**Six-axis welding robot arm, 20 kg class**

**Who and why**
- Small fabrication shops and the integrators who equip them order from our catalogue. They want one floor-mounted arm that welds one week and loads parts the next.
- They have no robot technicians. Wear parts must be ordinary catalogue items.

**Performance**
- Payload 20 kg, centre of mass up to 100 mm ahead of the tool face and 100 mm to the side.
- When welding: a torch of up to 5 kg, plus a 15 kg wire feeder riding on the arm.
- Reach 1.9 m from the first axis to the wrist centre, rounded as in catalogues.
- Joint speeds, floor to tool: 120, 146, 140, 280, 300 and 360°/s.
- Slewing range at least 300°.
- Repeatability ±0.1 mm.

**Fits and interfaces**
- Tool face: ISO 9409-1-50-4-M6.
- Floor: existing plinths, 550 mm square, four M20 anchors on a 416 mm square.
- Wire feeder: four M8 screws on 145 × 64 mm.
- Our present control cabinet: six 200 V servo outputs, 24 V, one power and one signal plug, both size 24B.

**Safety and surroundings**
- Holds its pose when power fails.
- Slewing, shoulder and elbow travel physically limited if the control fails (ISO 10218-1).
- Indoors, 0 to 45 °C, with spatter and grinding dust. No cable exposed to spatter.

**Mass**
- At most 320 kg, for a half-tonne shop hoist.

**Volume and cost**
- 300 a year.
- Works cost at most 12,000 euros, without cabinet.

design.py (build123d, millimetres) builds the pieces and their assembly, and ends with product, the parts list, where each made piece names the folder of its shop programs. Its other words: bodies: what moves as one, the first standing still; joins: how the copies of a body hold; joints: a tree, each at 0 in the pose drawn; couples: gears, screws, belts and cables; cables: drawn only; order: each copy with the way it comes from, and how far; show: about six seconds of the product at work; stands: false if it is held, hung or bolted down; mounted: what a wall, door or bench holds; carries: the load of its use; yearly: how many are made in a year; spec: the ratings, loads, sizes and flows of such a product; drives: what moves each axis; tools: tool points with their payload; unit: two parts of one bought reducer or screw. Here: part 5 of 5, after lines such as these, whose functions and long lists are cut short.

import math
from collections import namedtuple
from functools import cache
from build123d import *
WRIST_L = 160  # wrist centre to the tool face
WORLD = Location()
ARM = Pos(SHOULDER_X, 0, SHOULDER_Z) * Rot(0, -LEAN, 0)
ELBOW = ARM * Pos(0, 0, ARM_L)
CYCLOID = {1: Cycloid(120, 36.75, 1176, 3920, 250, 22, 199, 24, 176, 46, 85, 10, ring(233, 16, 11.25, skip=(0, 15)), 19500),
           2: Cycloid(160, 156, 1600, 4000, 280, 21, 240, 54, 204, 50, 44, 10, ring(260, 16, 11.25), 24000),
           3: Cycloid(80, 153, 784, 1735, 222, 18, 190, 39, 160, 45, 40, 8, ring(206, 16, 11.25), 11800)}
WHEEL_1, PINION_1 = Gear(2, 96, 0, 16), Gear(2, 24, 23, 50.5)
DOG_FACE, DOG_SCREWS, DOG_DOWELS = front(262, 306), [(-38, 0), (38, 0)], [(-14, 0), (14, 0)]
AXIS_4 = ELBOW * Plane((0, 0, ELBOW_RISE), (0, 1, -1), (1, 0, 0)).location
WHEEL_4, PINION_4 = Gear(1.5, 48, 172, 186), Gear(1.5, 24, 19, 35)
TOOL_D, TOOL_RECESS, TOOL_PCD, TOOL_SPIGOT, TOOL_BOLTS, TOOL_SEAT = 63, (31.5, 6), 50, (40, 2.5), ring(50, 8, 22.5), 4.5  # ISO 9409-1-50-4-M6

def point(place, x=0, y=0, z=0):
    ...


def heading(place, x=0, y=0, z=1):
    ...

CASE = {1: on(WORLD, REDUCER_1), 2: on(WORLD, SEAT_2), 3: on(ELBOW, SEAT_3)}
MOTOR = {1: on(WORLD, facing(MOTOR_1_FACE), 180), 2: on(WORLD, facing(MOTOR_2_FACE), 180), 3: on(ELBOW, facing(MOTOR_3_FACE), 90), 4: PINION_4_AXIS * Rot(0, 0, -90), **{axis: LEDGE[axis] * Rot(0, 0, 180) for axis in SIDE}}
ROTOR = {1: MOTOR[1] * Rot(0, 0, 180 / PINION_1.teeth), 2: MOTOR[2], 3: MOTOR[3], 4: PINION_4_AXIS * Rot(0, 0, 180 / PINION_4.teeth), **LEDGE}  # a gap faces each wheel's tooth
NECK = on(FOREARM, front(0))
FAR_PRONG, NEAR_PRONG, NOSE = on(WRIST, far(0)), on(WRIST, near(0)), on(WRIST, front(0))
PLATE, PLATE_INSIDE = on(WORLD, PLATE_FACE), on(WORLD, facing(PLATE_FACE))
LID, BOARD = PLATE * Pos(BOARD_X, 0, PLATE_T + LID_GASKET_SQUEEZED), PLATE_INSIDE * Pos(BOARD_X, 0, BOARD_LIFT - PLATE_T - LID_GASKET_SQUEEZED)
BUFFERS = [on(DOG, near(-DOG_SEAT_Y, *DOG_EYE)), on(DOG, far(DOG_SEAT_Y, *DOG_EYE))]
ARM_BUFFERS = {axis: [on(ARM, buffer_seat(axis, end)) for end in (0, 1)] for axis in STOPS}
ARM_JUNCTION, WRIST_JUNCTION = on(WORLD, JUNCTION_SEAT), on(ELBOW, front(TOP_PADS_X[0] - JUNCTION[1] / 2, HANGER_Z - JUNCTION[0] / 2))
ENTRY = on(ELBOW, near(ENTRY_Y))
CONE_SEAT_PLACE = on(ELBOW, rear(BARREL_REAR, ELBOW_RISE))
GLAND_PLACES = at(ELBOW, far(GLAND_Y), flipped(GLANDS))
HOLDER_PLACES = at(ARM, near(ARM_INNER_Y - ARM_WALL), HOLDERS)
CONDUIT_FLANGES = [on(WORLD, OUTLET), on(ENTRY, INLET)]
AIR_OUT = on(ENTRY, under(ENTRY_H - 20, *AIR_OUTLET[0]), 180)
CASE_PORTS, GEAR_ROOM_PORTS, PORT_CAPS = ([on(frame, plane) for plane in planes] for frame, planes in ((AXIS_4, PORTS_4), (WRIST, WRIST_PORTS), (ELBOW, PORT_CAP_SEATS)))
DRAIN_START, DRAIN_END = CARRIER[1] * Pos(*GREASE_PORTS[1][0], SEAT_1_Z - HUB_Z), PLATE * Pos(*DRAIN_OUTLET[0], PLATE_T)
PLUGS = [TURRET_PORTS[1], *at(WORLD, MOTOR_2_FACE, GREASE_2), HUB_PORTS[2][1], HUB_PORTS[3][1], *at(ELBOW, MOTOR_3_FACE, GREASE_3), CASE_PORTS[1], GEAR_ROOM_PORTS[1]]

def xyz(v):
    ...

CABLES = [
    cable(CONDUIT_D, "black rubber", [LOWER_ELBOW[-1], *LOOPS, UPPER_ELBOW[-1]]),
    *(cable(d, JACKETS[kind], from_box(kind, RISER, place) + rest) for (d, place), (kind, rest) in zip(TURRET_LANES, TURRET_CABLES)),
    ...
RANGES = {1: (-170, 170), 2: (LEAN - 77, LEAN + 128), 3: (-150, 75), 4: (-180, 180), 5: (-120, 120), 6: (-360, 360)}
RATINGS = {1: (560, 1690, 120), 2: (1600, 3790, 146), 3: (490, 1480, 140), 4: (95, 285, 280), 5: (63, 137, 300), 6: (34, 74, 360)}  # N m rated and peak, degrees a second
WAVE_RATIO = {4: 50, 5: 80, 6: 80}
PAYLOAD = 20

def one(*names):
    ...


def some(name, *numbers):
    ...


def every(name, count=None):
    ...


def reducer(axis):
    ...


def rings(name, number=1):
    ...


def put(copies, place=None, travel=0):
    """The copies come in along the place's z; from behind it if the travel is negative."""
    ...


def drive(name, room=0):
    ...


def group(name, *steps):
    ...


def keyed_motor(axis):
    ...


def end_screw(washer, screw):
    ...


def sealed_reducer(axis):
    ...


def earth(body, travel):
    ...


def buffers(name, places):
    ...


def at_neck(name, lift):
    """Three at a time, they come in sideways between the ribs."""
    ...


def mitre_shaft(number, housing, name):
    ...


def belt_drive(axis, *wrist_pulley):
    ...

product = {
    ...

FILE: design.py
    "couples": [
        {"follows": "centre gear", "drive": "axis 1", "ratio": -CYCLOID[1].ratio, "between": one("Reducer 1 input", "Reducer 1 carrier"), "unit": True},
        {"follows": "rotor 1", "drive": "centre gear", "ratio": -WHEEL_1.teeth / PINION_1.teeth, "between": one("Axis 1 pinion", "Centre gear")},
        {"follows": "rotor 2", "drive": "axis 2", "ratio": CYCLOID[2].ratio, "between": one("Reducer 2 input", "Reducer 2 carrier"), "unit": True},
        {"follows": "rotor 3", "drive": "axis 3", "ratio": -CYCLOID[3].ratio, "between": one("Reducer 3 input", "Reducer 3 carrier"), "unit": True},
        {"follows": "gear 4", "drive": "axis 4", "ratio": -WAVE_RATIO[4], "between": one("Reducer 4 input", "Reducer 4 output"), "unit": True},
        {"follows": "rotor 4", "drive": "gear 4", "ratio": -WHEEL_4.teeth / PINION_4.teeth, "between": one("Axis 4 pinion", "Axis 4 gear")},
        {"follows": "input 5", "drive": "axis 5", "ratio": -WAVE_RATIO[5], "between": one("Reducer 5 input", "Reducer 5 output"), "unit": True},
        {"follows": "rotor 5", "drive": "input 5", "between": one("Motor pulley", "Reducer pulley"), "belt": "Axis 5 belt-1"},
        {"follows": "nose shaft", "drive": "axis 6", "ratio": -WAVE_RATIO[6], "between": one("Reducer 6 input", "Reducer 6 output"), "unit": True},
        {"follows": "cross shaft", "drive": "nose shaft", "ratio": -1, "between": every("Mitre gear", 2)},
        {"follows": "rotor 6", "drive": "cross shaft", "between": ["Motor pulley-2", "Wrist pulley-1"], "belt": "Axis 6 belt-1"},
    ],
    "drives": [{"joint": f"axis {axis}", "by": one(f"Motor {axis} stator", f"Motor {axis} rotor"), "rated": rated, "peak": peak, "speed": speed, "brake": True, **({"with": "axis 5"} if axis == 6 else {})}
               for axis, (rated, peak, speed) in RATINGS.items()],
    "tools": [{"on": "Tool flange-1", "at": xyz(point(NOSE, z=WRIST_L)), "payload_kg": PAYLOAD}],
    # The cabinet, with its 220 V three-phase supply of 7 kVA, six servo amplifiers and stop circuit, is a unit of its own and plugs into the two connectors.
    # Motor rails, 200 V three-phase, one amplifier each, rated and peak: axis 1 9 and 27 A, axis 2 24 and 54 A, axis 3 7 and 21 A, axis 4 4.2 and 12.6 A, axis 5 2.8 and 8.4 A, axis 6 1.6 and 4.8 A.
    #   Axis 2 has the power connector's poles of 70 A, axes 1 and 3 those of 40 A, the wrist axes and the brakes those of 16 A; axis 3 has those of 25 A in the turret's plug.
    #   Each has its own power cable: 4 x 2.5 mm2 on axis 1, 4 x 4 on axis 2, 4 x 1.5 on axis 3, 4 x 0.75 on the wrist axes.
    # Brake rail, 24 V, 3.6 A in all: one relay output for each brake, on the extra pair of its power cable. Without power the springs close the brakes.
    #   The 0 V returns of the brakes of axes 5 and 6 share one pole of the power connector.
    # Encoder rail, 5 V, 0.15 A each, from the amplifiers, with the serial pair, through the signal connector and one shielded encoder cable a motor.
    # Back-up rail, 3.6 V, 0.6 mA: two lithium cells on the battery board, six leads to the signal connector, and on in the encoder cables.
    # Travel switch, 24 V, 0.1 A: through the signal connector to a safe input. It, with the speed monitor of axis 1, and the stop buttons on cabinet and pendant drop the contactors of the motor rails and the brake rail.
    # Each amplifier limits its motor's current and trips on overload; that of axis 2 holds the shoulder to 2400 N m in normal work. The cabinet's breaker fuses them all.
    # Earth: from the power connector in each power cable to its motor, and by leads of their own, one to a lug and screw, to bare faces of base, turret, elbow housing and forearm.
    # Air: 6 mm tube, 7 bar, to the plugged port on the entry block. Old grease of reducer 1: 10 mm tube to the plugged outlet on the connector plate.
    # Sleeves of silicone-coated glass fibre are closed round the cables that run in the open, on the turret and from the glands to motor 3. They are soft, and not drawn.
    "cables": CABLES,
    "order": [
        put(one("Base")), put(one("Drain fitting"), DRAIN_START, 230), group("sleeve 1", put(one("Axis 1 sleeve")), put(one("Axis 1 liner"), WORLD, 165)), put(["@sleeve 1"], WORLD, 110),
        group("reducer 1", *sealed_reducer(1), put(one("Centre gear"), WORLD, 10), drive("Centre gear screw", 10), put(rings("Centre bearing"), WORLD, 14)),
        group("turret", put(one("Turret")), put(["@reducer 1"], CASE[1], 75), drive("Axis 1 case screw")),
        put(["@turret"], WORLD, 150), drive("Axis 1 carrier screw", 200), put(one("Axis 1 lip seal"), WORLD, 22), put(["Grease nipple-1", "Grease plug-1"], WORLD, 16),
        put(one("Upper harness clamp"), WORLD, 280), drive("Upper clamp screw", 20), *earth("turret", 20),
        group("motor 1", *keyed_motor(1), put(one("Axis 1 pinion"), ROTOR[1], 48), *end_screw("End washer", "Motor 1 end screw")),
        put(["@motor 1"], WORLD, 500), drive("Motor 1 screw", 200),
        put(every("Dog dowel", 2), DOG_FACE.location, 20), put(one("Stop dog"), DOG_FACE.location, 20), drive("Dog screw"), *buffers("Buffer", BUFFERS),
        put(one("Travel switch"), WORLD, 80), put(one("Switch hood"), WORLD, 20), drive("Hood screw", 48),
        group("reducer 2", *sealed_reducer(2)), put(["@reducer 2"], CASE[2], 120), drive("Axis 2 case screw", 12),
        group("motor 2", *keyed_motor(2)), put(["@motor 2"], MOTOR[2], -60), drive("Motor 2 screw", 260), drive("Motor 2 end screw", 75), put(["Grease plug-2"], PLUGS[1], 12),
        group("upper arm", put(one("Upper arm")), *buffers("Shoulder buffer", ARM_BUFFERS[2]), *buffers("Elbow buffer", ARM_BUFFERS[3]),
              *({"put": [f"Conduit holder-{n}"], "path": [xyz(heading(ARM) * slide), xyz(heading(place) * 110)]} for n, (place, slide) in enumerate(zip(HOLDER_PLACES, (-98, 88)), 1)), drive("Holder screw")),
        put(["@upper arm"], CASE[2], 120), put(every("Washer plate", 3), CASE[2], 90), drive("Shoulder screw", 70),
        group("reducer 3", *sealed_reducer(3)), group("motor 3", *keyed_motor(3)),
        group("elbow", put(one("Elbow housing")), put(["@reducer 3"], CASE[3], 120), drive("Axis 3 case screw", 12), put(["@motor 3"], MOTOR[3], -50), drive("Motor 3 screw", 150), drive("Motor 3 end screw", 85),
              put(["Grease plug-5"], PLUGS[4], 12), put(every("Gland", 2), GLAND_PLACES[0], 12), put(one("Gear case dowel"), AXIS_4, 12)),
        put(["@elbow"], CASE[3], -40), put(every("Elbow washer"), CASE[3], 90), drive("Elbow screw", 70), put([*some("Grease nipple", 2, 3), *some("Grease plug", 3, 4)], CASE[3], 80),
        group("reducer 4", put(reducer(4)), put(one("Axis 4 O-ring"), AXIS_4, -60), put(one("Axis 4 gear"), AXIS_4, -10), drive("Axis 4 gear screw"), put(one("Collar O-ring"), AXIS_4, 10)),
        group("motor 4", *keyed_motor(4), put(one("Axis 4 pinion"), AXIS_4, 34), *end_screw("Motor 4 end washer", "Motor 4 end screw")),
        group("sleeve 4", put(one("Axis 4 sleeve")), put(one("Axis 4 liner"), AXIS_4, 126), put(one("Sleeve pin"), AXIS_4, 12)),
        group("cartridge", put(one("Gear case")), put(one("Axis 4 lip seal"), AXIS_4, -10), put(["@reducer 4"], AXIS_4, 100), drive("Reducer 4 screw", 18),
              put(["@motor 4"], AXIS_4, -45), drive("Motor 4 screw", 140), put(["@sleeve 4"], AXIS_4, 128)),
        put(["@cartridge"], AXIS_4, 260), drive("Gear case screw", 8),
        *(put([copy], place, 30) for copy, place in zip(["Grease nipple-4", "Grease plug-6", *every("Port cap", 2)], CASE_PORTS + PORT_CAPS)),
        {"put": one("Wrist loom plug"), "path": [xyz(heading(ELBOW) * -20), xyz(heading(AXIS_4) * -210)]}, drive("Wrist loom plug screw", 8),
        group("nose shaft", *mitre_shaft(2, "Bearing carrier", "Nose"), put(one("Nose bore O-ring"), NOSE, 20), put(one("Nose O-ring"), NOSE, 6)),
        group("cross shaft", *mitre_shaft(1, "Trunnion", "Cross")),
        group("forearm", put(one("Forearm")), put(one("Neck dowel"), AXIS_4, -14)),
        put(["@forearm"], AXIS_4, 20), *at_neck("Neck washer", 4), *at_neck("Neck screw", 28),
        {"put": one("Wrist harness clamp"), "path": [xyz(heading(NECK) * 70), xyz(heading(NEAR_PRONG) * 110)]}, drive("Wrist clamp screw", 14),
        group("wrist housing", put(one("Wrist housing")), put(one("Wrist dowel"), FAR_PRONG, 12), put(["Grease nipple-5"], GEAR_ROOM_PORTS[0], 10), put(["Grease plug-7"], GEAR_ROOM_PORTS[1], 12)),
        put(["@wrist housing"], NOSE, 135), put(reducer(5), FAR_PRONG, 45), drive("Reducer 5 screw", 25), drive("Wrist screw", 125),
        put(["@nose shaft"], NOSE, 135), put(reducer(6), NOSE, 65), drive("Reducer 6 screw"), drive("Reducer 6 end screw", 45), put(one("Reducer 6 plug"), NOSE, 12),
        group("tool flange", put(one("Tool flange")), put(one("Flange dowel"), NOSE, -10)), put(["@tool flange"], NOSE, 10), drive("Tool flange screw", 5),
        put(["@cross shaft"], NEAR_PRONG, 80), drive("Trunnion screw", 30), put(rings("Support bearing"), NEAR_PRONG, 40), put(one("Bearing cap"), NEAR_PRONG, 45), drive("Cap screw", 10),
        *earth("forearm", 20), *belt_drive(5, put(one("Reducer pulley"), FAR_PRONG, 10), drive("Reducer pulley screw", 5)),
        *belt_drive(6, put(one("Wrist pulley"), NEAR_PRONG, 24), *end_screw("Cross pulley washer", "Cross pulley screw")),
        put(one("Rear cone"), CONE_SEAT_PLACE, 30), drive("Cone screw", 30),
        group("entry block", put(one("Entry block")), put(one("Air elbow"), AIR_OUT, 50), put(one("Air plug"), ENTRY, 14), put(one("Upper conduit flange"), ENTRY, 5), drive("Upper flange screw")),
        *earth("elbow", 10), put(["@entry block"], ENTRY, 20), drive("Entry block screw", 22), put(["Conduit elbow-2"], ENTRY, 12),
        put(one("Lower conduit flange"), CONDUIT_FLANGES[0], 5), drive("Lower flange screw"), put(["Conduit elbow-1"], CONDUIT_FLANGES[0], 12),
        put(one("Arm loom plug"), ARM_JUNCTION, 160), drive("Arm loom plug screw", 145), put(one("Turret cover"), CASE[2], 10), drive("Turret cover screw"),
        put(one("Lower harness clamp"), PLATE, 80), drive("Lower clamp screw", 60),
        put(one("Box gasket"), PLATE, 10), put(every("Box standoff", 4), PLATE, 20), *earth("base", 20),
        group("connector box", put(one("Connector plate")), *(put([f"Connector box-{n}"], PLATE, -10) for n in (1, 2))),
        group("connector plate", put(["@connector box"]), put(one("Power connector", "Signal connector"), PLATE, 20), drive("Connector screw", 24), put(one("Air inlet", "Drain outlet"), PLATE, 10)),
        put(["@connector plate"], PLATE, 90), drive("Connector plate screw", 22),
        group("battery", put(one("Battery lid")), put(one("Lid gasket"), BOARD, 5), put(every("Board standoff", 4), BOARD, 10), put(one("Battery board"), BOARD, 10), drive("Board screw")),
        put(["@battery"], PLATE, 60), drive("Battery lid screw", 20),
    ],
    "show": [
        {"move": {"axis 1": -45, "axis 2": 62, "axis 3": 8, "axis 5": 45}, "seconds": 1.5},
        {"move": {"axis 1": 30, "axis 2": 70, "axis 3": -4, "axis 4": 35, "axis 5": 60, "axis 6": 200}, "seconds": 2, "steady": True},
        {"move": {"axis 1": 60, "axis 2": 35, "axis 3": -25, "axis 4": -90, "axis 5": -70, "axis 6": -180}, "seconds": 1.4},
        {"move": {f"axis {axis}": 0 for axis in RANGES}, "seconds": 1.3},
    ],
    "carries": [{"on": one("Tool flange"), "newtons": round(9.81 * PAYLOAD)}],
    "stands": False,
    "mounted": one("Base"),
    "spec": {"grams": 277000, "mates": [["Tool flange-1", f"PCD {TOOL_PCD}"]]},
}
